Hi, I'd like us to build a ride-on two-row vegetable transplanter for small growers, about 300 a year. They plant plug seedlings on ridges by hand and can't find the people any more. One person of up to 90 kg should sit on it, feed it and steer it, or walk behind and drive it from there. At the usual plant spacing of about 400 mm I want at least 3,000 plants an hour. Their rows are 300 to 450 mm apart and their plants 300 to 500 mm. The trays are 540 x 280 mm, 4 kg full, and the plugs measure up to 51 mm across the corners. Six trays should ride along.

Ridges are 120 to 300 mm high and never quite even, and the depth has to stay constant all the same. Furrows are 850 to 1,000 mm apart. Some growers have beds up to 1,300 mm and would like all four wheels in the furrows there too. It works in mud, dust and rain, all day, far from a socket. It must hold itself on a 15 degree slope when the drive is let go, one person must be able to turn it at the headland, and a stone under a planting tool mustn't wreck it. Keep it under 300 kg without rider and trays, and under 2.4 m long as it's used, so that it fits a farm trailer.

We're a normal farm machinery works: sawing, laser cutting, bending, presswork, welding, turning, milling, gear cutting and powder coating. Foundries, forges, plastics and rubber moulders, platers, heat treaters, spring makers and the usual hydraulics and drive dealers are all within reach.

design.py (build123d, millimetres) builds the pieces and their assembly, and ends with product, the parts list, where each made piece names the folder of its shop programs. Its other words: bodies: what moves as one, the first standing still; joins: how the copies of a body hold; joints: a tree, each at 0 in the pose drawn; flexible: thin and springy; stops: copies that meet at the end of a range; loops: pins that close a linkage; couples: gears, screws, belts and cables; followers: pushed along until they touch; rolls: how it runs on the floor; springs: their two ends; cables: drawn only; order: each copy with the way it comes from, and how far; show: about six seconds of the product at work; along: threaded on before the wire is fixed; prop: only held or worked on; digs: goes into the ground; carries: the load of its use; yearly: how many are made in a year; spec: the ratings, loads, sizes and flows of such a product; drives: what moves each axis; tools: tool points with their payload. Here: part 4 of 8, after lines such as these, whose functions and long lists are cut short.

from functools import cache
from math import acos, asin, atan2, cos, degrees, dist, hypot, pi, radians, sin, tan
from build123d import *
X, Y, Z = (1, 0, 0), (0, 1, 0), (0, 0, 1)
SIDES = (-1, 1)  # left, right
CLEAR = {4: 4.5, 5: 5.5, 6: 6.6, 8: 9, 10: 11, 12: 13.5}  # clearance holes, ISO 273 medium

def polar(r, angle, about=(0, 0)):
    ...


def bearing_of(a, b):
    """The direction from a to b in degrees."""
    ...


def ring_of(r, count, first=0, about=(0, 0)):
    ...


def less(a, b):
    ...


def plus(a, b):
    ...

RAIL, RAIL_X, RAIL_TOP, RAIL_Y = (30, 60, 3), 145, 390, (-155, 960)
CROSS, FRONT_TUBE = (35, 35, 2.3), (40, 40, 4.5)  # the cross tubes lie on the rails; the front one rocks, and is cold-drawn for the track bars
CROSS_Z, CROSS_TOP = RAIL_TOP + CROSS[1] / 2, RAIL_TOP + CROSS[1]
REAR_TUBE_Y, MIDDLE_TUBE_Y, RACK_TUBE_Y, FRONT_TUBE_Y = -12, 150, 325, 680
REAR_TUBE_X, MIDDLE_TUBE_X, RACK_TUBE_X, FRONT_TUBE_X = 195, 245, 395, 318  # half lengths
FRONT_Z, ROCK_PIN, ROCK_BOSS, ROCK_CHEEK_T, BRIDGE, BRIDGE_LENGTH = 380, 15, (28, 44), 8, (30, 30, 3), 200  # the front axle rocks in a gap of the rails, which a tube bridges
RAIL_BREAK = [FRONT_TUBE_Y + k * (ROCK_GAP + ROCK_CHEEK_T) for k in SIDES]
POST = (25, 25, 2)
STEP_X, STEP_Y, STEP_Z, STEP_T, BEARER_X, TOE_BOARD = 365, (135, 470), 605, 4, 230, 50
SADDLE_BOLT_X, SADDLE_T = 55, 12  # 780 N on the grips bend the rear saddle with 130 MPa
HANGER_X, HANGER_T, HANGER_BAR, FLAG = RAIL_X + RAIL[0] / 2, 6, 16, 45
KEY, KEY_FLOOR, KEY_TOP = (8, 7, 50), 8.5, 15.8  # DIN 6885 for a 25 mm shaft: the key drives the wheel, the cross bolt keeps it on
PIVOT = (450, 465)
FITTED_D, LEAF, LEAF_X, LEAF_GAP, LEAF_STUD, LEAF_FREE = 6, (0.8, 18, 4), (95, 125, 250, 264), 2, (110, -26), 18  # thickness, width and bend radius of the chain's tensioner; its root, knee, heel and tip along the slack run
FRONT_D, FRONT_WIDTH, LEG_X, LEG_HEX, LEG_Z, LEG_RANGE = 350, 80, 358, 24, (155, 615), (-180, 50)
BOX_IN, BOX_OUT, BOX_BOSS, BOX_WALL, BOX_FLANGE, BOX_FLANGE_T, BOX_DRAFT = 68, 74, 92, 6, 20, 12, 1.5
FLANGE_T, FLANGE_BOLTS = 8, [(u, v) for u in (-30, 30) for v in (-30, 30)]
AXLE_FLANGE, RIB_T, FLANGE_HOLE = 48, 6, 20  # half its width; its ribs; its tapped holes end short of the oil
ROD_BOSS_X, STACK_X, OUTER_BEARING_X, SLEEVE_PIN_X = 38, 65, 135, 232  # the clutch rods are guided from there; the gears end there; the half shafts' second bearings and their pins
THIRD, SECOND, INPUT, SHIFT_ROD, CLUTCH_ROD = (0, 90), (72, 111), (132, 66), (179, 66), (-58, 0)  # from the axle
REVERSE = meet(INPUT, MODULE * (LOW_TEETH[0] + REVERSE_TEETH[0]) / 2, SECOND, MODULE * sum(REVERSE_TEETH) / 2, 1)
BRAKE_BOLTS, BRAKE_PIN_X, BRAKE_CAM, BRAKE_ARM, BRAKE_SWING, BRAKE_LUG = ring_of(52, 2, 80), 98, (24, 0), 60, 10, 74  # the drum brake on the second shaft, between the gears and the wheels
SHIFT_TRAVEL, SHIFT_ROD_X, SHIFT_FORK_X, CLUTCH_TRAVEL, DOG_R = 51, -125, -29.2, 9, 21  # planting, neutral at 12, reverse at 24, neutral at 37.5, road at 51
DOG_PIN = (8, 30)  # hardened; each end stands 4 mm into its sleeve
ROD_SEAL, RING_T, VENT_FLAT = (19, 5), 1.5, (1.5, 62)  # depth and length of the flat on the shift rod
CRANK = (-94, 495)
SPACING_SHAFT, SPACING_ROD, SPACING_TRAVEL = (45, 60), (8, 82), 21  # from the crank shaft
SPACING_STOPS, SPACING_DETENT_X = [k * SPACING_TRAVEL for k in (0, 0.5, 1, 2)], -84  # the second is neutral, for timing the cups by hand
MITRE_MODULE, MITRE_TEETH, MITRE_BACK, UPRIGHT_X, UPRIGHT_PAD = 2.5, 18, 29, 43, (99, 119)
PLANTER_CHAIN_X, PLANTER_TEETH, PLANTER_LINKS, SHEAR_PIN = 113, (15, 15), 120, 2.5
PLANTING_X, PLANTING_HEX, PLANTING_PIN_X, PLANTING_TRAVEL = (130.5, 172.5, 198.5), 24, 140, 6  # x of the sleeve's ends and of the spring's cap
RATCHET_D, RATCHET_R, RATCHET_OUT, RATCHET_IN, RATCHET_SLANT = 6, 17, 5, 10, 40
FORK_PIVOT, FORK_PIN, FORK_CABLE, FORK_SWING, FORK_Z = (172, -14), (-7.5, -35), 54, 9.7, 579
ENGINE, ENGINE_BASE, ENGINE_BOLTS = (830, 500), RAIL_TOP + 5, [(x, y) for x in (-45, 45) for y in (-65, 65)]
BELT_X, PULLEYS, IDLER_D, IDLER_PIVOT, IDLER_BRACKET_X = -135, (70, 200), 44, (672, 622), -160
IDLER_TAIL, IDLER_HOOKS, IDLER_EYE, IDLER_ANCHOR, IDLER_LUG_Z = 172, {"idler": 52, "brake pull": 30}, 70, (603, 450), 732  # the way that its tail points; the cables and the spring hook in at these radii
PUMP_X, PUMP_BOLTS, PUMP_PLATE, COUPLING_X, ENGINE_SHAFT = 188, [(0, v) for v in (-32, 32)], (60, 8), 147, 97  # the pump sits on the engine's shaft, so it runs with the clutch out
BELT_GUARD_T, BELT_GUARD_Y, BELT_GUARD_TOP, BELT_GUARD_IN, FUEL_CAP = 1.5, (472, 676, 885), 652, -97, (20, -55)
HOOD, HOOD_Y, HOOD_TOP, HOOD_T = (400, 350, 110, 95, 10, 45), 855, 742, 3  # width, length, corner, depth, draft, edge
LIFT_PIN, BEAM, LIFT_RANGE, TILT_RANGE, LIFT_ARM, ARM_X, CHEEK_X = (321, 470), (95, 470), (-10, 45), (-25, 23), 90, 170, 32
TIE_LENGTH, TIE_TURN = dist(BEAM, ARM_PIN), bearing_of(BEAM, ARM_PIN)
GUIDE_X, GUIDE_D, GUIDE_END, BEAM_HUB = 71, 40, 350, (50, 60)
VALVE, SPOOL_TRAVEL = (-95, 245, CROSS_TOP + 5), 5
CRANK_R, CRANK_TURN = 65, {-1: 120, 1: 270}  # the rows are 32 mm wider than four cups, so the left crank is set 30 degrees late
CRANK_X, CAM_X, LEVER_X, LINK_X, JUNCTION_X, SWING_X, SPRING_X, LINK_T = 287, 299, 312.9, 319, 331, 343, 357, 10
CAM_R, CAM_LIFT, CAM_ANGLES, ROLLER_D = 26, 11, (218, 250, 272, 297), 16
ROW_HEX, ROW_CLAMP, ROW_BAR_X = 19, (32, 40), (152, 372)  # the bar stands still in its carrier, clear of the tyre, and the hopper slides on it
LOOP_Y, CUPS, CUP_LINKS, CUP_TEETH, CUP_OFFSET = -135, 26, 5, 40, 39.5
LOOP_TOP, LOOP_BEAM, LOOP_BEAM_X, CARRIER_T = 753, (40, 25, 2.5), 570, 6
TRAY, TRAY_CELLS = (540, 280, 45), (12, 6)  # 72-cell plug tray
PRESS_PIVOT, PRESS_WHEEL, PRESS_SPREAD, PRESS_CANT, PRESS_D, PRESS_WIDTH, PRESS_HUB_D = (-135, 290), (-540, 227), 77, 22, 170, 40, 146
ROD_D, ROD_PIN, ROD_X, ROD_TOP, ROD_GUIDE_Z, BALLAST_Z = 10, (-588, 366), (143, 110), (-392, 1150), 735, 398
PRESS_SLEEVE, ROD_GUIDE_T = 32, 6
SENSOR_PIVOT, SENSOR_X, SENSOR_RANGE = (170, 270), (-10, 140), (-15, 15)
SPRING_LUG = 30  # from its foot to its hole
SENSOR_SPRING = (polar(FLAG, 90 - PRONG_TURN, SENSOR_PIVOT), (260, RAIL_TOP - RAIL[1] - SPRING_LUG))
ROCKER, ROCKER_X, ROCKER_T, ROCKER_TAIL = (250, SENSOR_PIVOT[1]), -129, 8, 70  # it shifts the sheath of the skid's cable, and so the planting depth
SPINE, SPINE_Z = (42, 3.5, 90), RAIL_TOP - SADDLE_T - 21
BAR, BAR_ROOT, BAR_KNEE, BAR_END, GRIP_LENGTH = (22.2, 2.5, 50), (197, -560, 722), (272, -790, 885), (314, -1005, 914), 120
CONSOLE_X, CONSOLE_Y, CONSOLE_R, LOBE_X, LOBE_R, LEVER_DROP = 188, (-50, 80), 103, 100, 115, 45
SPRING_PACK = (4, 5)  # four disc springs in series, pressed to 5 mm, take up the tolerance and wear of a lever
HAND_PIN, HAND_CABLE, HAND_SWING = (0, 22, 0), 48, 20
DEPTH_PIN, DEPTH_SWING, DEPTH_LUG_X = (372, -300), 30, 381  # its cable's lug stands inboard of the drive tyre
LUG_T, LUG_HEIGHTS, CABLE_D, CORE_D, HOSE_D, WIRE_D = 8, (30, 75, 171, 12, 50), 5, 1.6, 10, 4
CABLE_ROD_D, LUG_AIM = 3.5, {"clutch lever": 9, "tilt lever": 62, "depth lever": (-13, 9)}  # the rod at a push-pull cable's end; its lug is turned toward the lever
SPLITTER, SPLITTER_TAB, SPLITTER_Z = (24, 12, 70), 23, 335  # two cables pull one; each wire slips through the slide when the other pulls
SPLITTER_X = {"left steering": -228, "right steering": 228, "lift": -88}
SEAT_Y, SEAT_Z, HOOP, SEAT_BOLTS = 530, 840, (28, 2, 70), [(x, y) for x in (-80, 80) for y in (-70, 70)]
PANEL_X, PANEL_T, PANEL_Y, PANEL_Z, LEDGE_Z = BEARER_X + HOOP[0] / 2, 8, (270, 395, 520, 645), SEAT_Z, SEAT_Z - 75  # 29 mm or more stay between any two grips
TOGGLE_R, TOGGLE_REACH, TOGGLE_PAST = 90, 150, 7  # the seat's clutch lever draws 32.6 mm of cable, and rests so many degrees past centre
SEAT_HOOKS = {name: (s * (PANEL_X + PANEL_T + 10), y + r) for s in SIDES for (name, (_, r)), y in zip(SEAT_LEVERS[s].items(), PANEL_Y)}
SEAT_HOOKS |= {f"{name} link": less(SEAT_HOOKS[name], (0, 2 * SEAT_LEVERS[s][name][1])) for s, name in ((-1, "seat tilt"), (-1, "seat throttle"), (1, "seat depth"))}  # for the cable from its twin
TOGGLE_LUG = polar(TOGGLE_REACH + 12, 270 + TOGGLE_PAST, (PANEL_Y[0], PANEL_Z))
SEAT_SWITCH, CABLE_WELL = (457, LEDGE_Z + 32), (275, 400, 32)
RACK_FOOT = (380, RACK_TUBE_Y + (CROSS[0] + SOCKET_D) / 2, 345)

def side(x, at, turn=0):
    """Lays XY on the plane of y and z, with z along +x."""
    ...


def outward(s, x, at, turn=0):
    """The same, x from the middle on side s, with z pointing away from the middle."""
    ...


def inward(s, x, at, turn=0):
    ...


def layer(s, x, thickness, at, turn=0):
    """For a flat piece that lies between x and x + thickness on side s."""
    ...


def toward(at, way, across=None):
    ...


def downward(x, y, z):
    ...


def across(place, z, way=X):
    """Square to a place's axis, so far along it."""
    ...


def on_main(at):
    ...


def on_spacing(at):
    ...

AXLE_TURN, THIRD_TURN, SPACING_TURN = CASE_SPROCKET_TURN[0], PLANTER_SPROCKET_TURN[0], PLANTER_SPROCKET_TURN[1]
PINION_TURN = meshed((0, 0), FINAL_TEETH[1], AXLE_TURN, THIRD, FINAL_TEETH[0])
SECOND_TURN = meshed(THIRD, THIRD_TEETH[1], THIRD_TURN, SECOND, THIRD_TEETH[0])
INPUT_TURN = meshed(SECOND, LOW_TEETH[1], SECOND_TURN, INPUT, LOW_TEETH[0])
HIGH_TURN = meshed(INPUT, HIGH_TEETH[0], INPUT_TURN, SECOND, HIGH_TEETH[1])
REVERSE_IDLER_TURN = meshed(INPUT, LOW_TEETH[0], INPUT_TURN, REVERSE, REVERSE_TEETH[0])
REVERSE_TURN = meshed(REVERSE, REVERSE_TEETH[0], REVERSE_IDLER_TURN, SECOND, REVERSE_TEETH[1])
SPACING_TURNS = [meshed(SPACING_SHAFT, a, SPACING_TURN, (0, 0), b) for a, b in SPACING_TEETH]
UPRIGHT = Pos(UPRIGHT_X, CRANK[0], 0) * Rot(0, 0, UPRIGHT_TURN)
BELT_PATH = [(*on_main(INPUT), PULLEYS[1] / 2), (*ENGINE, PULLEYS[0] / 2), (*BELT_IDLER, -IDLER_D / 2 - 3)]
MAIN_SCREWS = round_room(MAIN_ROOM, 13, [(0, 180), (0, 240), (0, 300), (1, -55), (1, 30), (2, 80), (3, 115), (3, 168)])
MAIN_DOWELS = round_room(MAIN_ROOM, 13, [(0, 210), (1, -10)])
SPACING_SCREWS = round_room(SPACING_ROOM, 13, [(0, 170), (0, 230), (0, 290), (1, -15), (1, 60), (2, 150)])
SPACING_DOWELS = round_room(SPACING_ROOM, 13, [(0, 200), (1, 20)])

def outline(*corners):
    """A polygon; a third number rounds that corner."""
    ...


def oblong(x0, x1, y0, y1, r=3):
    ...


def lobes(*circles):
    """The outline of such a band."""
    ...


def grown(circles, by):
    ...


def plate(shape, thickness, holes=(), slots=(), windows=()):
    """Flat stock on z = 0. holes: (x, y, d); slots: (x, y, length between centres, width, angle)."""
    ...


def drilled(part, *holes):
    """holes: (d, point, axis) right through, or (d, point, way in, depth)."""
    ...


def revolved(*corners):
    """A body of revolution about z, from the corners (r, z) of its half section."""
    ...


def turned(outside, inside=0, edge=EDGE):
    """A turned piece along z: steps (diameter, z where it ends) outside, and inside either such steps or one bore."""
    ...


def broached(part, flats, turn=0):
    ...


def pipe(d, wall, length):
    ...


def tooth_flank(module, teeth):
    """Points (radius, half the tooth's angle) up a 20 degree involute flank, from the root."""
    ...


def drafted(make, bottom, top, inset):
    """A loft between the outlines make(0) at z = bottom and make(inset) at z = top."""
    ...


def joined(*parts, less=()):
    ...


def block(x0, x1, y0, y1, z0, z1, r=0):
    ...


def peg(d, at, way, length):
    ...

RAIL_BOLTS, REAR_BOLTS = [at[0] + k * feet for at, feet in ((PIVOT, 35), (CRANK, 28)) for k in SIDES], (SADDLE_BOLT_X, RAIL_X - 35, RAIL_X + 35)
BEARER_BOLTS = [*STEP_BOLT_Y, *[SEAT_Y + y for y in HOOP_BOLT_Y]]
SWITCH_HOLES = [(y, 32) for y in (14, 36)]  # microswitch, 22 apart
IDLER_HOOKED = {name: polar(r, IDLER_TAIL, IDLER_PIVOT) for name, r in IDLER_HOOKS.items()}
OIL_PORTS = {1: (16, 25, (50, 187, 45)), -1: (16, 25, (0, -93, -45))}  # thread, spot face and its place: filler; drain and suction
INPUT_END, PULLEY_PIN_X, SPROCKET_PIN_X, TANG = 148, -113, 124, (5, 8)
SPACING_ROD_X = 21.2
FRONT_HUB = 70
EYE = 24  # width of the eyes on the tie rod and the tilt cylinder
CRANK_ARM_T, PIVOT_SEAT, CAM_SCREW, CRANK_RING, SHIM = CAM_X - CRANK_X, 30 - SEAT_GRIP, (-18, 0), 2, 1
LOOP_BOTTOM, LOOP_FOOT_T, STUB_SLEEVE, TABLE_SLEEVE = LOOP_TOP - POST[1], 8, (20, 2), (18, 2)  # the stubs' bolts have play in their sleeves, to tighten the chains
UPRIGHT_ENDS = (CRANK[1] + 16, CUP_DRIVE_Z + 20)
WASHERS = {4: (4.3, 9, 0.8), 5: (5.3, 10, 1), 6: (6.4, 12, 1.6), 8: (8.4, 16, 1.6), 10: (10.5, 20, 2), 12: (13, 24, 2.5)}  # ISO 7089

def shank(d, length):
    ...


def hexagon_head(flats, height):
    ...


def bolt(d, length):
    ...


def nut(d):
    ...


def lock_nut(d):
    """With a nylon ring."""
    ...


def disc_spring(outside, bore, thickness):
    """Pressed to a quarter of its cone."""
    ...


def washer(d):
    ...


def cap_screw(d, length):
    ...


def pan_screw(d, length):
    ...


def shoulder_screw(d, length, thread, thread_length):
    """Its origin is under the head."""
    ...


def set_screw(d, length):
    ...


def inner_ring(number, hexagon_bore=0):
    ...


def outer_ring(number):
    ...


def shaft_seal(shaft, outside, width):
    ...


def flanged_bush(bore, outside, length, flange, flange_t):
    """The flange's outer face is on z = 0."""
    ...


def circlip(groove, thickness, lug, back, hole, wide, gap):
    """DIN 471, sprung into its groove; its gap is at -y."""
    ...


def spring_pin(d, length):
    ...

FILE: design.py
def mitre_gear(hub):
    """The pitch cone's apex is the origin and the hub points to +z; a tooth points along x."""
    r, teeth = MITRE_MODULE * MITRE_TEETH / 2, MITRE_TEETH
    flank = tooth_flank(MITRE_MODULE, round(teeth * 2**0.5))
    back = MITRE_MODULE * round(teeth * 2**0.5) / 2

    def corner(radius, half, size):
        high = (radius - back) / 2**0.5
        return tuple(size * v for v in (*polar(r + high, (half - degrees(0.1 / back) * (1 if half > 0 else -1)) * 2**0.5), r - high))

    edge = [(flank[0][0] - 0.5, flank[0][1]), *flank[1::2]]
    edge = [(radius, -half) for radius, half in edge] + edge[::-1]
    sections = []
    for size in (0.74, 1):
        ends = [Vector(corner(radius, half, size)) for radius, half in edge]
        plane = Plane(ends[0], z_dir=(1, 0, 1))
        sections.append(Face(Wire.make_polygon([p - plane.z_dir * (p - plane.origin).dot(plane.z_dir) for p in ends])))
    with BuildPart(mode=Mode.PRIVATE) as tooth:
        loft(sections, ruled=True)
    root = 1.25 * MITRE_MODULE / 2**0.5
    cone = [(0.74 * (r - root), 0.74 * (r + root)), (r - root, r + root), (r - root - 3, MITRE_BACK - 1)]
    with BuildPart() as mitre:
        add(revolved((0, cone[0][1]), *cone, (14, MITRE_BACK - 1), (14, MITRE_BACK + hub), (0, MITRE_BACK + hub)))
        with PolarLocations(0, teeth):
            add(tooth.part)
    return mitre.part


@cache
def make_crank_mitre_gear():
    return broached(mitre_gear(0), ROW_HEX)


@cache
def make_upright_mitre_gear():
    return drilled(mitre_gear(10), (15.02, (0, 0, 0), Z), (4, (0, 0, MITRE_BACK + 4), X))


@cache
def make_engine():
    """Feet on z = 0; the shaft points to -x."""
    shaft = ENGINE[1] - ENGINE_BASE
    lean = Pos(0, 10, shaft + 10) * Rot(-30, 0, 0)
    fins = [lean * block(-48, 48, -46, 46, z, z + 3) for z in range(70, 140, 10)]
    castings = [block(-62, 62, -82, 82, 0, 20), block(-70, 70, -78, 78, 14, shaft + 62, 22), peg(96, (-100, 0, shaft), X, 34), lean * block(-34, 34, -32, 32, 30, 140), lean * block(-40, 40, -38, 38, 138, 165, 9), *fins]
    return drilled(joined(*castings), (18.1, (-100, 0, shaft), X, 30), *[(8, (x, y, 0), Z, 16) for x, y in ENGINE_BOLTS])


@cache
def make_engine_covers():
    """Fan cowl with the recoil starter, tank, air cleaner, and silencer with its tail pipe."""
    shaft = ENGINE[1] - ENGINE_BASE
    cap = HOOD_TOP + 6 - ENGINE_BASE
    cowl = Pos(70, 0, shaft) * Rot(0, 90, 0) * revolved((0, 0), (98, 0), (96, 48, 16), (72, 48), (68, 78, 10), (0, 78))
    vents = [block(140, 150, -3, 3, shaft + 28, shaft + 54).rotate(Axis((0, 0, shaft), X), a) for a in range(0, 360, 30)]
    tank = [block(-80, 110, -128, -10, shaft + 64, shaft + 185, 24), peg(36, (*FUEL_CAP, shaft + 180), Z, 70), joined(Pos(*FUEL_CAP, cap) * turned([(48, 22)], edge=2), less=[peg(8, (*p, cap), Z, 22) for p in ring_of(26, 8, 0, FUEL_CAP)])]
    others = [block(52, 130, 60, 135, shaft + 55, shaft + 170, 12), block(-112, -52, 40, 85, shaft + 66, shaft + 175, 14), block(-60, 60, -20, -8, shaft + 170, shaft + 178), block(-100, -60, -20, 50, shaft + 130, shaft + 136), block(74, 110, -30, 70, shaft + 80, shaft + 100)]
    tail = (-82, 80, shaft + 90)
    return joined(cowl, *tank, *others, peg(18, tail, Y, 95), less=[*vents, peg(15, plus(tail, (0, 15, 0)), Y, 80)])


@cache
def make_engine_shaft():
    """18 mm, with its key."""
    return joined(turned([(18, 30.2), (22, 31), (18, ENGINE_SHAFT)]), block(6, 11, -2.5, 2.5, 50, ENGINE_SHAFT - 2))


def v_pulley(d, hub, bore):
    """A-section groove on z = 0."""
    r, web = d / 2 + 3.3, [(d / 2 - 16, 3), (16, 3)] if d > 100 else []
    rim = [(r, -10), (r, -6.6), (r - 13, -2.2), (r - 13, 2.2), (r, 6.6), (r, 10)]
    inner = [(d / 2 - 15, 10), *web] if web else []
    return revolved((bore / 2, hub[0]), (16, hub[0]), *[(x, -z) for x, z in inner[::-1]] or [(16, -10)], *rim, *inner or [(16, 10)], (16, hub[1]), (bore / 2, hub[1]))


@cache
def make_engine_pulley():
    return joined(v_pulley(PULLEYS[0], (-34, COUPLING_X + BELT_X), 18), less=[block(0, 11.2, -2.5, 2.5, -40, 20)])


@cache
def make_input_pulley():
    return drilled(v_pulley(PULLEYS[1], (-32, 13), 15), (5, (0, 0, BELT_X - PULLEY_PIN_X), X, 17), (5, (0, 0, BELT_X - PULLEY_PIN_X), (-1, 0, 0), 17), *[(36, (*p, 0), Z) for p in ring_of(52, 6)])


@cache
def make_v_belt():
    """Drawn as two plies, each as wide as the groove under it."""
    plies = [(3, -1, 10.2), (-1, -5, 7.4)]
    return joined(*[Pos(0, 0, -w / 2) * plate(lobes(*grown(BELT_PATH, top)) - lobes(*grown(BELT_PATH, bottom)), w) for top, bottom, w in plies])


@cache
def make_belt_idler():
    return turned([(IDLER_D, 22)], 18.1)


@cache
def make_belt_idler_centre():
    return turned([(18, 30)], 10.1, 0)


@cache
def make_pump_coupling():
    """It sits on the engine's key and keeps the pulley on; the pump's tang lies in its slot."""
    length, bore = PUMP_X + 4 - COUPLING_X, ENGINE_SHAFT + 70.5 - COUPLING_X
    body = turned([(32, length - 10), (15, length)], [(18, bore), (0, length)], 0)
    return drilled(joined(body, less=[block(0, 11.2, -2.5, 2.5, 0, bore), block(-10, 10, -TANG[0] / 2, TANG[0] / 2, length - TANG[1], length)]), (6, (-16, 0, 10), X, 8))


BRAKE_FACE, BRAKE_WIRE = 39, 47  # from the gearbox's boss


@cache
def make_brake_drum():
    return drilled(turned([(30, 11), (78, 33)], [(15, 18), (70, 33)]), (5, (0, 0, BRAKE_PIN_X - BOX_BOSS - 1), X))


@cache
def make_brake_plate():
    """Its skirt covers the drum, and its strut takes the cable's adjuster. The shoes are left out"""
    tip = (BRAKE_CAM[0] + BRAKE_ARM, BRAKE_LUG)
    ears = [plate(lobes((0, 0, 16), (*p, 8)), 10, [(*p, CLEAR[6])]) for p in BRAKE_BOLTS]
    strut = Pos(0, 0, BRAKE_FACE - 4) * plate(lobes((0, 0, 24), (tip[0], tip[1] - 4, 10)), 4)
    body = joined(Pos(0, 0, 8) * turned([(86, BRAKE_FACE - 8)], edge=1.5), *ears, strut, block(tip[0] - 9, tip[0] + 9, tip[1] - LUG_T, tip[1], BRAKE_FACE - 1, BRAKE_WIRE + 9))
    return drilled(body, (80, (0, 0, 0), Z, BRAKE_FACE - 4), (10.1, (*BRAKE_CAM, 0), Z), (8, (tip[0], tip[1], BRAKE_WIRE), (0, -1, 0), LUG_T))


@cache
def make_brake_arm():
    """With the cam's spindle."""
    cam = Pos(0, 0, -6.2) * turned([(14, 1.9), (10, 6.2)], edge=0)
    return joined(plate(lobes((0, 0, 10), (BRAKE_ARM, 0, 6)), 5, [(BRAKE_ARM, 0, 4)]), cam)


SPLITTER_PITCH, SPLITTER_SLIDE = 6, 14


@cache
def make_cable_splitter():
    """Two sheaths end in its foot, and one in its head."""
    (width, depth, length), inlets = SPLITTER, [k * SPLITTER_PITCH for k in SIDES]
    tab = Pos(0, -depth / 2, 0) * Rot(-90, 0, 0) * plate(lobes((0, 0, 12), (SPLITTER_TAB, 0, 9)), 4, [(SPLITTER_TAB, 0, CLEAR[8])])
    sockets = [peg(9, (x, 0, -length / 2 - 8), Z, 9) for x in inlets] + [peg(9, (0, 0, length / 2 - 1), Z, 9)]
    body = joined(block(-width / 2, width / 2, -depth / 2, depth / 2, -length / 2, length / 2, 2), tab, *sockets, less=[block(-10, 10, -4, 4, 4 - length / 2, length / 2 - 4)])
    return drilled(body, *[(4, (x, 0, -length / 2 - 8), Z, 14) for x in inlets], (4, (0, 0, length / 2 + 8), (0, 0, -1), 14))


@cache
def make_splitter_slide():
    return drilled(block(-9.9, 9.9, -3.9, 3.9, -SPLITTER_SLIDE / 2, SPLITTER_SLIDE / 2), *[(2.5, (k * SPLITTER_PITCH, 0, 0), Z) for k in (-1, 0, 1)])


@cache
def make_weld_stud_m6x10():
    return pipe(6, 0, 10)


@cache
def make_cable_adjuster():
    """The sheath ends in its head; its origin is under the nut."""
    return drilled(joined(shank(8, 12), hexagon_head(13, 4), peg(8, (0, 0, 4), Z, 4), Pos(0, 0, 8) * hexagon_head(10, 6)), (4, (0, 0, 0), Z))


@cache
def make_grommet():
    r = CABLE_WELL[2] / 2
    return revolved((r - 3, -2, 1), (r + 3, -2), (r + 3, 0), (r, 0), (r, STEP_T), (r + 3, STEP_T), (r + 3, STEP_T + 2), (r - 3, STEP_T + 2, 1))


BALL, BALL_STROKE, BALL_SEAT = 4.5, 1.5, 0.55  # so far the ball drops into a 3 mm hole


@cache
def make_ball_plunger():
    """Its nose is on z = 0; the rolled lip keeps the ball."""
    body = revolved((0, -16), (3.36, -16), (4, -15.36), (4, -0.64), (3.36, 0), (2.22, 0), (2.22, -0.27), (2.3, -0.27), (2.3, -9.87), (0, -9.87))
    return joined(body, less=[block(-5, 5, -0.6, 0.6, -16, -14.5)])


@cache
def make_plunger_ball():
    with BuildPart() as ball:
        with Locations((0, 0, BALL_STROKE - BALL / 2)):
            Sphere(BALL / 2)
    return ball.part


@cache
def make_lever_spring():
    count, height = SPRING_PACK
    pitch, cone, inner, outer = height / count, height / count - 1.1, 5.1, 10
    outside = [(outer, 0), (outer, pitch - cone), (inner + 1, pitch), (outer, pitch + cone), (outer, 3 * pitch - cone), (inner + 1, 3 * pitch), (outer, 3 * pitch + cone), (outer, height)]
    inside = [(inner, height - cone), (inner, 2 * pitch + cone), (outer - 1, 2 * pitch), (inner, 2 * pitch - cone), (inner, cone)]
    return revolved(*outside, *inside)


@cache
def make_depth_lever_spring():
    return disc_spring(16, 8.2, 0.9)


@cache
def make_friction_washer():
    return pipe(28, 8.9, 1)


@cache
def make_push_on_clip():
    return revolved((2.52, 1), (4, 0), (5.7, 0), (5.7, 0.3), (4.1, 0.3), (2.52, 1.3))


@cache
def make_pump():
    flange = plate(lobes((0, -32, 10), (24, 0, 4), (0, 32, 10), (-24, 0, 4)), 10, [(0, y, CLEAR[6]) for y in (-32, 32)])
    return drilled(joined(flange, block(-27, 27, -24, 24, 10, 62, 6), *[peg(16, (x, 0, 62), Z, 8) for x in (-12, 12)]), (18, (0, 0, 0), Z, 6), (10.1, (0, 0, 0), Z, 30))


@cache
def make_pump_shaft():
    return joined(peg(10, (0, 0, 4.2), Z, 25.6), block(-4.2, 4.2, -2.48, 2.48, -3.5, 4.2))


@cache
def make_valve():
    ports = [peg(14, (x, y, 50), Z, 6) for x in (-20, 20) for y in (-22, 0, 22)]
    return drilled(joined(block(-36, 36, -40, 40, 0, 50, 3), *ports), *[(10.05, (x, 40, 25), (0, -1, 0), 60) for x in (-20, 20)], *[(CLEAR[6], (0, y, 0), Z) for y in (-28, 28)])


@cache
def make_valve_spool():
    return drilled(turned([(10, 72)]), (3, (0, 0, 66), X))


def cylinder_barrel(bore, rod, length, eye_width, pin):
    """Its eye's pin is the y axis, and it points along z."""
    eye = peg(pin + 16, (0, -eye_width / 2, 0), Y, eye_width)
    ports = [peg(18, (0, 0, z), X, bore / 2 + 12) for z in (40, length - 18)]
    return drilled(joined(eye, peg(22, (0, 0, pin / 2 + 2), Z, 14), Pos(0, 0, 24) * turned([(bore + 9, length - 24)], edge=1.5), *ports), (pin + 0.1, (0, 0, 0), Y), (rod + 0.06, (0, 0, length), (0, 0, -1), length - 34))


def cylinder_rod(rod, length, eye_width, pin):
    return drilled(joined(peg(pin + 16, (0, -eye_width / 2, 0), Y, eye_width), peg(rod, (0, 0, -pin / 2 - 3), (0, 0, -1), length - pin / 2 - 3)), (pin + 0.1, (0, 0, 0), Y))


@cache
def make_lift_cylinder():
    return cylinder_barrel(50, 25, 185, 2 * CHEEK_X - 1, 20)


@cache
def make_lift_rod():
    return drilled(cylinder_rod(25, LIFT_PIN[0] - BEAM[0] + LIFT_RANGE[0] - 34, 2 * CHEEK_X - 1, 30), (6, (0, 0, 0), X))


@cache
def make_tilt_cylinder():
    return cylinder_barrel(40, 18, 200, EYE, 30)


@cache
def make_tilt_rod():
    return cylinder_rod(18, TIE_LENGTH + TILT_RANGE[0] - 34, EYE, 20)


@cache
def make_front_tyre():
    r, half = FRONT_D / 2, FRONT_WIDTH / 2
    carcass = revolved((100, -26), (135, -half, 25), (r - 1, -half + 6, 22), (r - 1, half - 6, 22), (135, half, 25), (100, 26))
    ribs = revolved((r - 6, -7), (r, -6), (r, 6), (r - 6, 7))
    with BuildPart() as tyre:
        add(carcass)
        add(ribs)
        for k in SIDES:
            add(revolved((r - 6, k * 19), (r + 1, k * 19), (r + 1, k * 22), (r - 6, k * 22)), mode=Mode.SUBTRACT)
        with PolarLocations(r - 4, 44):
            with Locations((0, 0, -26), (0, 0, 26)):
                Box(12, 4, 30, mode=Mode.SUBTRACT)
    return tyre.part


@cache
def make_front_rim():
    half = [(10, FRONT_HUB / 2), (21, FRONT_HUB / 2), (24, 20), (70, 5), (88, 8), (92, 29), (106, 32), (106, 28.5), (100, 26)]
    return revolved(*half, *[(r, -z) for r, z in half[::-1]])


@cache
def make_seat():
    """The rider faces -y."""
    cushion, back = block(-205, 205, -175, 185, 0, 56, 26), Pos(0, 160, 20) * Rot(-12, 0, 0) * block(-195, 195, -26, 26, 0, 250, 25)
    wings = [Pos(s * 178, 60, 20) * Rot(12, 0, 0) * block(-24, 24, -130, 130, 0, 66, 23) for s in SIDES]
    return drilled(joined(cushion, back, *wings), *[(8, (x, y, 0), Z, 16) for x, y in SEAT_BOLTS])


@cache
def make_handle_grip():
    body = revolved((10.87, 0), (19, 0), (19, 5), (15.5, 7), (16.5, 60, 100), (15.5, GRIP_LENGTH - 10), (18, GRIP_LENGTH - 7), (18, GRIP_LENGTH + 4, 3), (0, GRIP_LENGTH + 4), (0, GRIP_LENGTH), (10.87, GRIP_LENGTH))
    rings = [Pos(0, 0, z) * pipe(40, 5, 2) for z in range(24, GRIP_LENGTH - 20, 14)]
    return joined(body, less=[*[Rot(0, 0, a) * block(14.6, 20, -1, 1, 12, GRIP_LENGTH - 14) for a in range(0, 360, 45)], *rings])


@cache
def make_lever_bracket():
    """Round the bar, which is z; y is down."""
    body = joined(peg(32, (0, 0, -9), Z, 18), block(-8, 8, 8, HAND_CABLE + 7, -12, 9, 2), peg(10, (0, HAND_CABLE, -26), Z, 16))
    return joined(drilled(body, (BAR[0], (0, 0, 0), Z), (5.5, (0, HAND_CABLE, -26), Z, 18)), less=[joined(block(-4.1, 4.1, 14.5, 60, -10, 12), less=[peg(6, (-5, HAND_PIN[1], 0), X, 10)])])


@cache
def make_hand_lever():
    blade = outline((-6, 16, 5), (6, 16, 5), (28, 43, 20), (85, 51, 60), (138, 77, 3), (133, 84, 3), (83, 61, 60), (24, 55, 20), (-6, 53, 5))
    return joined(Plane((4, 0, 0), Z, (-1, 0, 0)) * plate(blade, 8, [(0, HAND_PIN[1], 6.1)]))


@cache
def make_throttle():
    return drilled(joined(peg(31, (0, 0, -8), Z, 16), peg(34, (0, -14, 0), (0, -1, 0), 12), peg(8, (0, -26, 0), (0, -1, 0), 8)), (BAR[0], (0, 0, 0), Z))


@cache
def make_throttle_lever():
    return joined(Plane((0, -26, 0), X, (0, -1, 0)) * plate(lobes((0, 0, 15), (25, 55, 6)), 8, [(0, 0, 8.1)]))


def panel_switch(cap):
    """Panel face on z = 0."""
    return revolved((0, -24), (8, -24), (8, 0), (10, 0), (10, 3), (5, 3), (5, 9), (cap, 9), (cap, 16, 3), (0, 16))


@cache
def make_stop_switch():
    return panel_switch(13)


@cache
def make_buzzer():
    return panel_switch(10)


@cache
def make_panel_nut():
    return drilled(hexagon_head(19, 3), (16, (0, 0, 0), Z))


PLUNGER, PLUNGER_TRAVEL = (SWITCH_HOLES[1][0], 15.2, 5), 1.5  # its tip


@cache
def make_ridge_switch():
    (a, z), (b, _) = SWITCH_HOLES
    body = plate(oblong(a - 4, b + 4, z - 5, z + 11, 1.5) + oblong(b - 4, b + 4, PLUNGER[1] + 4, z, 1), 10, [(*p, 3.2) for p in SWITCH_HOLES])
    return drilled(body, (5.05, PLUNGER, Y, 12 + PLUNGER_TRAVEL))


@cache
def make_switch_plunger():
    return turned([(5, 12)])


@cache
def make_cam_roller():
    return revolved((0, -11.5), (ROLLER_D / 2, -11.5), (ROLLER_D / 2, -0.6), (5.5, -0.6), (5.5, 0), (3, 0), (3, 16), (0, 16))


@cache
def make_shaft_collar():
    return drilled(turned([(28, 12)], HANGER_BAR + 0.04), (6, (0, 0, 6), X, 15))


@cache
def make_ball_knob():
    with BuildPart() as ball:
        Sphere(12.5)
        Cylinder(3.95, 20, align=(Align.CENTER, Align.CENTER, Align.MAX), mode=Mode.SUBTRACT)
    return ball.part


def tube_plug(width, height, wall):
    return joined(plate(oblong(-width / 2, width / 2, -height / 2, height / 2), 3), Pos(0, 0, -12) * plate(oblong(wall - width / 2, width / 2 - wall, wall - height / 2, height / 2 - wall, wall / 2), 12))


@cache
def make_tube_plug():
    return tube_plug(LOOP_BEAM[1], LOOP_BEAM[0], LOOP_BEAM[2])


@cache
def make_rail_plug():
    return tube_plug(*RAIL)


def round_plug(d, wall):
    return revolved((0, -8), (d / 2 - wall + 0.05, -8), (d / 2 - wall + 0.05, 0), (d / 2 - 0.2, 0), (d / 2 - 1.2, 2.5), (0, 2.5))


@cache
def make_spine_plug():
    return round_plug(*SPINE[:2])


@cache
def make_case_plug():
    return revolved((0, -2.5), (13.32, -2.5), (13.32, 0), (16, 0), (15, 1.5), (0, 2.5))


@cache
def make_filler_plug():
    return joined(shank(16, 14), hexagon_head(22, 9))


@cache
def make_suction_fitting():
    return drilled(joined(shank(16, 14), hexagon_head(22, 7), peg(11, (0, 0, 7), Z, 10)), (9, (0, 0, 0), Z))


@cache
def make_sealing_ring():
    return pipe(20, 1.9, RING_T)


@cache
def make_seedling_tray():
    columns, rows = TRAY_CELLS
    pitch = (TRAY[0] - 12) / columns
    cell = lambda wall: drafted(lambda by: oblong(*[k * (11 + by - wall) for k in SIDES * 2], 6 - wall), wall, TRAY[2], 9.5)
    outside, inside = cell(0), cell(1)
    with BuildPart() as tray:
        add(Pos(0, 0, TRAY[2] - 1) * plate(oblong(-TRAY[0] / 2, TRAY[0] / 2, -TRAY[1] / 2, TRAY[1] / 2, 8), 1))
        with GridLocations(pitch, pitch, columns, rows):
            add(outside)
            add(inside, mode=Mode.SUBTRACT)
    return tray.part


@cache
def make_seal_20x35():
    return shaft_seal(20, 35, 7)


@cache
def make_seal_15x26():
    return shaft_seal(15, 26, 7)


@cache
def make_seal_12x19():
    return shaft_seal(12, 19, 5)


@cache
def make_bearing_6204_outer():
    return outer_ring("6204")


@cache
def make_bearing_6204_inner():
    return inner_ring("6204")


@cache
def make_bearing_6203_outer():
    return outer_ring("6203")


@cache
def make_bearing_6203_inner():
    return inner_ring("6203")


@cache
def make_bearing_6202_outer():
    return outer_ring("6202")


@cache
def make_bearing_6202_inner():
    return inner_ring("6202")


@cache
def make_seal_17x30():
    return shaft_seal(17, 30, 7)


@cache
def make_circlip_12():
    return circlip(11.5, 1, 3.3, 1.8, 1.7, 3.4, 3.3)


@cache
def make_circlip_17():
    return circlip(16.2, 1, 3.8, 2.3, 1.7, 3.4, 3.4)


@cache
def make_dowel_8x30():
    return pipe(DOG_PIN[0], 0, DOG_PIN[1])


@cache
def make_dowel_6x20():
    return pipe(6, 0, 20)


@cache
def make_key_8x7x50():
    with BuildPart() as key:
        with BuildSketch():
            SlotOverall(KEY[2], KEY[0])
        extrude(amount=KEY[1])
    return key.part


@cache
def make_cap_screw_m6x25():
    return cap_screw(6, 25)


@cache
def make_bolt_m10x25():
    return bolt(10, 25)


@cache
def make_spring_pin_2_5x30():
    return spring_pin(2.5, 30)


@cache
def make_spring_pin_6x28():
    return spring_pin(6, 28)


@cache
def make_bolt_m8x80():
    return bolt(8, 80)


@cache
def make_lock_nut_m8():
    return lock_nut(8)


@cache
def make_bearing_6204_hex_outer():
    return outer_ring("6204")


@cache
def make_bearing_6204_hex_inner():
    return inner_ring("6204", ROW_HEX)


@cache
def make_bush_15x21x24():
    return flanged_bush(15, 21, 24, 27, 2)


@cache
def make_bolt_m8x20():
    return bolt(8, 20)


@cache
def make_bush_50x55x25():
    return pipe(55, 2.5, 25)


@cache
def make_bush_17x19x20():
    """DIN 1494, for a 19 H7 seat: it is made 0.05 over."""
    return turned([(19.05, 20)], 17.05, 0.2)


@cache
def make_bolt_m8x12():
    return bolt(8, 12)


@cache
def make_circlip_20():
    return circlip(19, 1.2, 4, 2.6, 2, 4, 3.6)


@cache
def make_spring_pin_6x45():
    return spring_pin(6, 45)


@cache
def make_circlip_30():
    return circlip(28.6, 1.5, 5, 3.5, 2, 4, 4.2)


@cache
def make_cap_screw_m6x65():
    return cap_screw(6, 65)


@cache
def make_lock_nut_m6():
    return lock_nut(6)

@cache
def make_bearing_6205_outer():
    return outer_ring("6205")


@cache
def make_bearing_6205_inner():
    return inner_ring("6205")


@cache
def make_lock_nut_m5():
    return lock_nut(5)


@cache
def make_washer_m10():
    return washer(10)


@cache
def make_bolt_m10x16():
    return bolt(10, 16)


@cache
def make_bolt_m8x35():
    return bolt(8, 35)


@cache
def make_bolt_m8x60():
    return bolt(8, 60)


@cache
def make_shoulder_screw_6x3_8():
    return shoulder_screw(FITTED_D, 3.8, 5, 9.5)


@cache
def make_bolt_m8x16():
    return bolt(8, 16)


@cache
def make_large_washer_m8():
    return pipe(24, 7.8, 2)


@cache
def make_bolt_m10x40():
    return bolt(10, 40)


@cache
def make_shoulder_screw_10x8_2():
    return shoulder_screw(10, 8.2, 8, 8)


@cache
def make_shoulder_screw_10x12():
    return shoulder_screw(10, 12, 8, 8)


@cache
def make_pan_screw_m3x16():
    return pan_screw(3, 16)


@cache
def make_bolt_m6x16():
    return bolt(6, 16)


@cache
def make_bearing_6201_outer():
    return outer_ring("6201")


@cache
def make_bearing_6201_inner():
    return inner_ring("6201")


@cache
def make_bearing_3200_outer():
    return outer_ring("3200")


@cache
def make_bearing_3200_inner():
    return inner_ring("3200")


@cache
def make_bearing_6904_outer():
    return outer_ring("6904")


@cache
def make_bearing_6904_inner():
    return inner_ring("6904")


@cache
def make_shoulder_screw_6x3_6():
    return shoulder_screw(6, 3.6, 4, 4)


@cache
def make_cap_screw_m4x20():
    return cap_screw(4, 20)


@cache
def make_nut_m4():
    return nut(4)


@cache
def make_spring_pin_5x28():
    return spring_pin(5, 28)


@cache
def make_shoulder_screw_12x30():
    return shoulder_screw(12, 30, 10, 10)


@cache
def make_shim_10x16():
    return pipe(16, 2.95, SHIM)


@cache
def make_washer_m5():
    return washer(5)


@cache
def make_cap_screw_m5x12():
    return cap_screw(5, 12)


@cache
def make_spring_pin_4x24():
    return spring_pin(4, 24)


@cache
def make_bush_20x26x20():
    return flanged_bush(20, 26, 20, 32, 2)


@cache
def make_spring_pin_3x20():
    return spring_pin(3, 20)


@cache
def make_washer_m12():
    return washer(12)


@cache
def make_bolt_m12x90():
    return bolt(12, 90)


@cache
def make_lock_nut_m12():
    return lock_nut(12)


@cache
def make_spring_pin_6x12():
    return spring_pin(6, 12)


@cache
def make_wave_washer_m10():
    return pipe(20, 4.75, 0.5)


@cache
def make_shoulder_screw_10x6_7():
    return shoulder_screw(10, 6.7, 8, 8)


@cache
def make_shoulder_screw_8x12():
    return shoulder_screw(8, 12, 6, 6)


@cache
def make_set_screw_m6x8():
    return set_screw(6, 8)


@cache
def make_bearing_3201_outer():
    return outer_ring("3201")


@cache
def make_bearing_3201_inner():
    return inner_ring("3201")


@cache
def make_bolt_m12x55():
    return bolt(12, 55)


@cache
def make_washer_m6():
    return washer(6)


@cache
def make_shoulder_screw_10x6_2():
    return shoulder_screw(10, 6.2, 8, 8)


@cache
def make_bolt_m6x10():
    return bolt(6, 10)


@cache
def make_bolt_m8x45():
    return bolt(8, 45)


@cache
def make_pan_screw_m5x10():
    return pan_screw(5, 10)


@cache
def make_tapping_screw_4_8x13():
    return pan_screw(4.8, 13)


# ---------------------------------------------------------------- Layout

COPIES, BODIES, JOINS = {}, {"frame": []}, []
HAND = {-1: "left", 1: "right"}

# Each lug's place, which of the heights it has, and the side of it on which the sheath ends
LUGS_AT = {
    **{f"{HAND[s]} clutch": (layer(s, RAIL_X - LUG_T / 2, LUG_T, (on_main(CLUTCH_ROD)[0], RAIL_TOP)), 1, s) for s in SIDES},
    **{f"{name} spool": (toward((VALVE[0] + x, RACK_TUBE_Y - 4, CROSS_TOP), (0, -1, 0)), 0, -1) for name, x in (("lift", -20), ("tilt", 20))},
    **{name: (toward((s * (LOBE_X + 2), -505, ROD_GUIDE_Z + ROD_GUIDE_T), (0, *polar(1, LUG_AIM.get(name, 0))), (-1, 0, 0)), k, 1) for name, s, k in (("clutch lever", -1, 3), ("gear lever", 1, 0))},
    "toggle": (toward((-PANEL_X - PANEL_T, *TOGGLE_LUG), (0, *polar(1, 90 + 2 * TOGGLE_PAST)), (0, *polar(1, 2 * TOGGLE_PAST))), 0, -1),
    "rocker": (toward((ROCKER_X + 14, RACK_TUBE_Y - 12, RAIL_TOP), Y), 4, 1),
    "shift": (side(HANGER_X, less(on_main(SHIFT_ROD), (0, LUG_HEIGHTS[2]))), 2, 1),
    "tilt lever": (side(-SPINE[0] / 2, (-425, 536), LUG_AIM["tilt lever"] + 180) * Rot(-90, 0, 0), 0, 1),
    "depth lever": (Pos(DEPTH_LUG_X, LOOP_Y - 15, LOOP_BOTTOM) * Rot(0, 0, LUG_AIM["depth lever"][1]) * Rot(LUG_AIM["depth lever"][0] - 90, 0, 0), 3, 1),
    "planting": (toward((*plus(FORK_PIVOT, (FORK_CABLE, 59)), FORK_Z + 6.1), Y), 3, 1),
}
ADJUSTERS = {name: place * (Pos(0, LUG_HEIGHTS[k], LUG_T) if way > 0 else downward(0, LUG_HEIGHTS[k], 0)) for name, (place, k, way) in LUGS_AT.items()}
ADJUSTERS |= {name: downward(*at, LEDGE_Z) for name, at in SEAT_HOOKS.items()}
ADJUSTERS |= {name: Pos(IDLER_BRACKET_X + LUG_HEIGHTS[3], y, IDLER_LUG_Z + LUG_T) for name, (y, _) in IDLER_HOOKED.items()}
BRAKE = side(BOX_BOSS, on_main(SECOND))
ADJUSTERS["brake"] = BRAKE * toward((BRAKE_CAM[0] + BRAKE_ARM, BRAKE_LUG, BRAKE_WIRE), Y)
SPLITTERS = {name: Pos(x, RACK_TUBE_Y + CROSS[0] / 2 + LUG_T + SPLITTER[1] / 2, SPLITTER_Z) for name, x in SPLITTER_X.items()}


def put(piece, place, body="frame"):
    """Places one copy and gives its name."""
    COPIES.setdefault(piece, []).append(place)
    BODIES.setdefault(body, []).append(f"{piece}-{len(COPIES[piece])}")
    return BODIES[body][-1]


def join(kind, first, *others):
    JOINS.extend([first, other, kind] for other in others)
    return first


def bolted(d, length, place, grip_, body="frame", kind="Bolt", nut_="Lock nut"):
    """A bolt with its head on the place, and its nut behind the grip."""
    put(f"{kind} M{d}x{length}", place, body)
    put(f"{nut_} M{d}", place * downward(0, 0, -grip_), body)


def washered(screw, d, place, body="frame"):
    put(f"Washer M{d}", place, body)
    return put(screw, place * Pos(0, 0, WASHERS[d][2]), body)


def pinned(size, place, body, *through):
    return join("press", put(f"Spring pin {size}", place, body), *through)


def circlip_on(shaft, d, place, body="frame"):
    join("snap", put(f"Circlip {d}", place * Rot(0, 0, -90), body), shaft)


def bearing(number, place, seat_, housing, shaft):
    join("press", put(f"Bearing {number} outer", place, housing), seat_)
    put(f"Bearing {number} inner", place, shaft)


def fit_adjusters(*names):
    for name in names:
        put("Cable adjuster", ADJUSTERS[name])


def fit_detent(place, body, ball):
    """The place lies on the face that the ball runs on."""
    put("Ball plunger", place * downward(0, 0, 0.4), body)
    put("Plunger ball", place * downward(0, 0, BALL_STROKE - BALL_SEAT), ball)


def lay_frame():
    rails = {s: put("Frame rail", toward((s * RAIL_X, RAIL_Y[0], RAIL_TOP - RAIL[1] / 2), Y)) for s in SIDES}
    tubes = [("Rear", REAR_TUBE_X, REAR_TUBE_Y), ("Middle", MIDDLE_TUBE_X, MIDDLE_TUBE_Y), ("Rack", RACK_TUBE_X, RACK_TUBE_Y)]
    rear, middle, rack_tube = [join("weld", put(f"{name} cross tube", side(-half, (y, CROSS_Z))), *rails.values()) for name, half, y in tubes]
    noses = [put("Engine rail", toward((s * RAIL_X, RAIL_BREAK[1], RAIL_TOP - RAIL[1] / 2), Y)) for s in SIDES]
    bridges = [join("weld", put("Rail bridge", toward((s * RAIL_X, FRONT_TUBE_Y - BRIDGE_LENGTH / 2, RAIL_TOP - RAIL[1] - BRIDGE[1] / 2), Y)), rails[s], nose) for s, nose in zip(SIDES, noses)]
    for y, ends in ((RAIL_BREAK[0] + ROCK_CHEEK_T, rails.values()), (RAIL_BREAK[1], noses)):
        join("weld", put("Axle cheek", toward((0, y, 0), (0, -1, 0))), *ends, *bridges)
    bumper = join("weld", put("Bumper", side(-HANGER_X, (RAIL_Y[1] + RAIL[0] / 2, RAIL_TOP - RAIL[1] / 2))), *noses)
    join("weld", put("Engine plate", Pos(0, ENGINE[0], RAIL_TOP)), *noses, put("Pump bracket", side(-PUMP_X, ENGINE)))
    join("weld", put("Valve plate", Pos(*VALVE[:2], CROSS_TOP)), middle, rack_tube)
    join("weld", put("Idler bracket", side(IDLER_BRACKET_X - 8, (0, 0))), put("Twin cable lug", Pos(IDLER_BRACKET_X, 0, IDLER_LUG_Z)), put("Spring lug", side(IDLER_BRACKET_X, plus(IDLER_ANCHOR, (SPRING_LUG, 0)), 90)))
    join("weld", put("Idler foot", side(IDLER_BRACKET_X, (0, 0))), rails[-1])
    join("weld", put("Guide bracket", toward((GUIDE_X, RACK_TUBE_Y - CROSS[0] / 2, 0), (0, -1, 0))), rack_tube)
    for s in SIDES:
        join("weld", put("Lift cheek", layer(s, CHEEK_X, 8, (0, 0))), rear, middle, rack_tube)
        legs = [join("weld", put("Step leg", Pos(s * BEARER_X, y, CROSS_TOP)), tube) for y, tube in ((MIDDLE_TUBE_Y, middle), (RACK_TUBE_Y, rack_tube))]
        bearer = join("weld", put("Step bearer", toward((s * BEARER_X, STEP_Y[0], STEP_Z - POST[1] / 2), Y)), *legs)
        join("weld", bearer, *[put("Short sleeve", downward(s * BEARER_X, y, STEP_Z)) for y in BEARER_BOLTS])
        join("weld", bumper, put("Bumper sleeve", toward((s * 15, RAIL_Y[1], RAIL_TOP - RAIL[1] / 2), Y)))
        join("weld", rails[s], *[put("Rail sleeve", downward(s * RAIL_X, y, RAIL_TOP)) for y in RAIL_BOLTS])
        for tube, y, bolts in ((rear, REAR_TUBE_Y, REAR_BOLTS), (middle, MIDDLE_TUBE_Y, [SADDLE_BOLT_X])):
            join("weld", tube, *[put("Cross tube sleeve", Pos(s * x, y, RAIL_TOP)) for x in bolts])
        join("weld", rails[s], *[put("Hanger", layer(s, HANGER_X, HANGER_T, at)) for at in (PRESS_PIVOT, SENSOR_PIVOT)])
        socket = join("weld", put("Swivel socket", rack_foot(s)), rack_tube)
        for z in (RAIL_TOP - 5, CROSS_TOP):
            join("weld", put("Socket gusset", Plane((s * RACK_FOOT[0], RACK_FOOT[1], z + 5 * (s < 0)), (s, 0, 0), (0, 0, s)).location), socket, rack_tube)
        join("weld", put("Tall cable lug", LUGS_AT[f"{HAND[s]} clutch"][0]), rails[s])
    join("weld", rack_tube, *[put("Cable lug", LUGS_AT[name][0]) for name in ("lift spool", "tilt spool")], put("Rocker cable lug", LUGS_AT["rocker"][0]))
    join("weld", rails[-1], put("Rocker bracket", side(ROCKER_X - 8, ROCKER)))
    join("weld", rails[1], put("Shift cable lug", LUGS_AT["shift"][0]), put("Spring lug", side(HANGER_X - 9, (SENSOR_SPRING[1][0], RAIL_TOP - RAIL[1]), 180)))
    for s in SIDES:
        join("press", put("Rail plug", toward((s * RAIL_X, RAIL_Y[0], RAIL_TOP - RAIL[1] / 2), (0, -1, 0))), rails[s])
    fit_adjusters(*IDLER_HOOKS, "rocker", "lift spool", "tilt spool", "left clutch", "right clutch", "shift")
    for name, place in SPLITTERS.items():
        seat_ = place * Pos(SPLITTER_TAB, -SPLITTER[1] / 2, 0)
        join("weld", put("Tall cable lug", seat_ * toward((0, 0, LUG_HEIGHTS[1]), (0, -1, 0), (-1, 0, 0))), rack_tube)
        put("Cable splitter", place)
        put("Splitter slide", place, f"{name} splitter")
        put("Bolt M8x12", seat_ * toward((0, 4, 0), Y))


def rack_foot(s):
    return Pos(s * RACK_FOOT[0], *RACK_FOOT[1:]) * Rot(0, 0, 90 - 90 * s)


def close_gearbox(centre, screws, dowels, left):
    for p in dowels:
        join("press", put("Dowel 6x20", side(-10, plus(centre, p))), left)
    for p in screws:
        put("Cap screw M6x25", side(BOX_FLANGE_T, plus(centre, p)))


def fit_housing(s, name, centre, turn_=0):
    """A flange with its tube, bolted to the gearbox."""
    flange = put(f"{name} flange", Plane((s * BOX_BOSS, *centre), (s, 0, 0), (0, -s, 0)).location)
    join("weld", flange, put(f"{name} housing", outward(s, BOX_BOSS, centre, turn_)))
    return flange, [outward(s, BOX_BOSS + FLANGE_T, plus(centre, p)) for p in FLANGE_BOLTS]


def bolt_down(centre, feet):
    for s in SIDES:
        for k in SIDES:
            bolted(8, 80, downward(s * RAIL_X, centre[0] + k * feet, RAIL_TOP - RAIL[1]), RAIL[1] + FLANGE_T)


def lay_main_gearbox():
    third, second, entry, idler = map(on_main, (THIRD, SECOND, INPUT, REVERSE))
    halves = {}
    for s in SIDES:
        halves[s] = put(f"{HAND[s].title()} gearbox half", side(0, PIVOT))
        seals = [("20x35", PIVOT, 14), ("15x26", second if s > 0 else entry, 11)] + [("17x30", third, 12)] * (s > 0)
        join("press", halves[s], *[put(f"Seal {size}", outward(s, BOX_IN + width, at)) for size, at, width in seals])
        join("press", halves[s], *[put(piece, outward(s, BOX_BOSS - ROD_SEAL[1], on_main(at))) for piece, at in (("Seal 12x19", CLUTCH_ROD), ("Seal 12x19" if s > 0 else "Rod cover", SHIFT_ROD))])
        for number, at, shaft in (("6204", PIVOT, "axle"), ("6203", third, "third shaft"), ("6202", second, "second shaft"), ("6202", entry, "input shaft")):
            bearing(number, outward(s, BOX_IN, at), halves[s], "frame", shaft)
        if s < 0:
            join("press", put("Idler pin", side(-BOX_BOSS, idler)), halves[s])
    put("Reverse idler", side(-35, idler, REVERSE_IDLER_TURN), "reverse idler")
    circlip_on("Idler pin-1", 12, side(-24.75, idler, 90))
    put("Second shaft", side(-BOX_IN - 11, second, SECOND_TURN), "second shaft")
    for piece, x, turn_ in (("Low gear", 0.1 - STACK_X, SECOND_TURN), ("Reverse gear", -49, REVERSE_TURN), ("Second shaft spacer", -25, 0), ("High gear", 30, HIGH_TURN), ("Second pinion", 50, SECOND_TURN)):
        put(piece, side(x, second, turn_), "second shaft")
    put("Sprocket shaft", side(-BOX_IN - 12, third, THIRD_TURN), "third shaft")
    for piece, x, turn_ in (("Gear spacer", 0.1 - STACK_X, 0), ("Final pinion", -12.5, PINION_TURN), ("Third gear", 36, THIRD_TURN)):
        put(piece, side(x, third, turn_), "third shaft")
    for s in SIDES:
        put("Second shaft washer", outward(s, STACK_X, second), "second shaft")
        put("Third shaft washer", outward(s, STACK_X, third), "third shaft")
    put("Input shaft", side(-INPUT_END, entry, INPUT_TURN), "input shaft")
    join("press", put("Sliding gear", side(-59, entry, INPUT_TURN), "sliding gear"), put("Road gear", side(-21, entry, INPUT_TURN), "sliding gear"))
    join("weld", put("Shift fork", side(SHIFT_FORK_X, entry), "shift rod"), put("Shift rod", side(SHIFT_ROD_X, on_main(SHIFT_ROD), 90), "shift rod"))
    put("Shift spring", side(SHIFT_FORK_X + 8, on_main(SHIFT_ROD)))
    for s in SIDES:
        hand = HAND[s]
        put("Half shaft", outward(s, 0.3, PIVOT, AXLE_TURN), "axle")
        put("Spring seat", outward(s, BOX_IN - 3, PIVOT), "axle")
        put("Clutch spring", outward(s, 31, PIVOT), "axle")
        put("Clutch sleeve", outward(s, 11, PIVOT, AXLE_TURN), f"{hand} clutch")
        join("weld", put("Clutch fork", outward(s, 19.2, PIVOT, 180), f"{hand} clutch rod"), put("Clutch rod", outward(s, 19.2, on_main(CLUTCH_ROD)), f"{hand} clutch rod"))
    final = side(-10, PIVOT, AXLE_TURN)
    join("press", put("Final gear", final, "axle"), put("Bush 17x19x20", final, "axle"), *[put("Dowel 8x30", final * Pos(*p, 10 - DOG_PIN[1] / 2), "axle") for p in ring_of(DOG_R, 3)])
    close_gearbox(PIVOT, MAIN_SCREWS, MAIN_DOWELS, halves[-1])
    for s, piece in ((1, "Filler plug"), (-1, "Suction fitting")):
        put("Sealing ring", oil_port(s) * Pos(0, 0, -RING_T))
        put(piece, oil_port(s))
    pinned("5x28", across(side(0, second, SECOND_TURN), BRAKE_PIN_X), "second shaft", put("Brake drum", side(BOX_BOSS + 1, second, SECOND_TURN), "second shaft"))
    put("Brake plate", BRAKE)
    put("Brake arm", BRAKE * Pos(*BRAKE_CAM, BRAKE_FACE + 0.2), "brake")
    for p in BRAKE_BOLTS:
        put("Cap screw M6x25", BRAKE * Pos(*p, 10))
    fit_adjusters("brake")
    for s in SIDES:
        flange, bolts = fit_housing(s, "Axle", PIVOT, AXLE_TURN)
        ribs = [PIVOT[0] + k * (AXLE_FLANGE - RIB_T / 2) + s * RIB_T / 2 for k in SIDES]
        join("weld", flange, *[put("Flange rib", toward((s * (BOX_BOSS + FLANGE_T), y, RAIL_TOP + FLANGE_T), (0, -s, 0), (s, 0, 0))) for y in ribs])
        bearing("6904", outward(s, OUTER_BEARING_X, PIVOT), f"Axle housing-{1 + (s > 0)}", "frame", "axle")
        for place in bolts:
            washered("Bolt M10x25", 10, place)
    pinned("5x28", across(side(0, entry, INPUT_TURN), PULLEY_PIN_X), "input shaft", put("Input pulley", outward(-1, -BELT_X, entry, INPUT_TURN), "input shaft"))
    pinned("2.5x30", across(side(0, third, THIRD_TURN), SPROCKET_PIN_X), "third shaft", put("Planter sprocket", side(PLANTER_CHAIN_X - 2.6, third, THIRD_TURN), "third shaft"))
    for s in SIDES:
        pinned("6x28", across(outward(s, 0, PIVOT, AXLE_TURN), SLEEVE_PIN_X), "axle", f"Half shaft-{1 + (s > 0)}", put("Drive sleeve", outward(s, 215, PIVOT, AXLE_TURN), "axle"))
    bolt_down(PIVOT, 35)


def oil_port(s):
    """On top of the port's sealing ring."""
    return side(0, PIVOT) * Plane(OIL_PORTS[s][2], z_dir=(0, s, 0)).location * Pos(0, 0, RING_T)


def fit_planting_clutch():
    at = lambda x: side(x, on_spacing(SPACING_SHAFT), SPACING_TURN)
    sleeve_, spring, cap = PLANTING_X
    circlip_on("Spacing shaft-1", 17, at(PLANTER_CHAIN_X - 3.75), "spacing shaft")
    join("press", *[put(piece, at(PLANTER_CHAIN_X - 2.6), "clutch sprocket") for piece in ("Clutch sprocket", "Bush 17x19x20")])
    pinned("4x24", across(at(0), PLANTING_PIN_X, Y), "spacing shaft", put("Planting hub", at(sleeve_ + 0.1), "spacing shaft"))
    pins = [at(sleeve_ + RATCHET_IN) * Rot(0, 0, 30 + 120 * k) * Plane((RATCHET_R, 0, 0), (0, -1, 0), (0, 0, -1)).location for k in range(3)]
    join("press", put("Planting sleeve", at(sleeve_), "planting clutch"), *[put("Ratchet pin", place, "planting clutch") for place in pins])
    for piece, x in (("Planting spring", spring), ("Spring cap", cap), ("Bolt M8x16", cap + 3)):
        put(piece, at(x), "spacing shaft")


def lay_spacing_box():
    shaft, rod = on_spacing(SPACING_SHAFT), on_spacing(SPACING_ROD)
    halves = {}
    for s in SIDES:
        halves[s] = put(f"{HAND[s].title()} spacing box half", side(0, CRANK))
        bearing("6204 hex", outward(s, BOX_IN, CRANK, CRANK_TURN[1]), halves[s], "frame", "crank")
        if s > 0:
            join("press", halves[s], put("Seal 17x30", side(BOX_IN + 12, shaft)), put("Bush 15x21x24", downward(UPRIGHT_X, CRANK[0], CRANK[1] + UPRIGHT_PAD[1] + 0.4)))
        bearing("6203", outward(s, BOX_IN, shaft), halves[s], "frame", "spacing shaft")
        if s > 0:
            put("Upright shaft", UPRIGHT * Pos(0, 0, UPRIGHT_ENDS[0]), "upright shaft")
            put("Upright spacer", UPRIGHT * Pos(0, 0, CRANK[1] + MITRE_BACK + 10), "upright shaft")
            pinned("4x24", across(UPRIGHT, CRANK[1] + MITRE_BACK + 4), "upright shaft", put("Upright mitre gear", UPRIGHT * Pos(0, 0, CRANK[1]), "upright shaft"))
    put("Crank shaft", side(-CAM_X, CRANK, CRANK_TURN[1]), "crank")
    for piece, x, turn_ in zip(("Wide", "Close", "Middle"), (-67.8, -57, -21.5), SPACING_TURNS):
        put(f"{piece} spacing gear", side(x, CRANK, turn_), "crank")
    put("Crank mitre gear", inward(1, UPRIGHT_X, CRANK, CRANK_TURN[1]), "crank")
    put("Mitre spacer", side(24.8, CRANK), "crank")
    put("Spacing shaft", side(-BOX_IN - 12, shaft, SPACING_TURN), "spacing shaft")
    put("Spacing cluster", side(-24, shaft, SPACING_TURN), "spacing cluster")
    join("weld", put("Spacing fork", side(SPACING_ROD_X - 8, shaft, bearing_of(shaft, rod)), "spacing rod"), put("Spacing rod", inward(1, SPACING_ROD_X, rod, 90), "spacing rod"))
    close_gearbox(CRANK, SPACING_SCREWS, SPACING_DOWELS, halves[-1])
    join("press", put("Ball knob", outward(-1, 104.2, rod), "spacing rod"), "Spacing rod-1")
    fit_detent(Pos(SPACING_DETENT_X, rod[0], rod[1] + 6), "frame", "spacing detent")
    for s in SIDES:
        for place in fit_housing(s, "Crank", CRANK)[1]:
            put("Bolt M8x20", place)
        bearing("6204 hex", inward(s, CRANK_X - CRANK_RING, CRANK, CRANK_TURN[1]), f"Crank housing-{1 + (s > 0)}", "frame", "crank")
    fit_planting_clutch()
    bolt_down(CRANK, 28)
    put("Planter chain", side(PLANTER_CHAIN_X, (0, 0)))
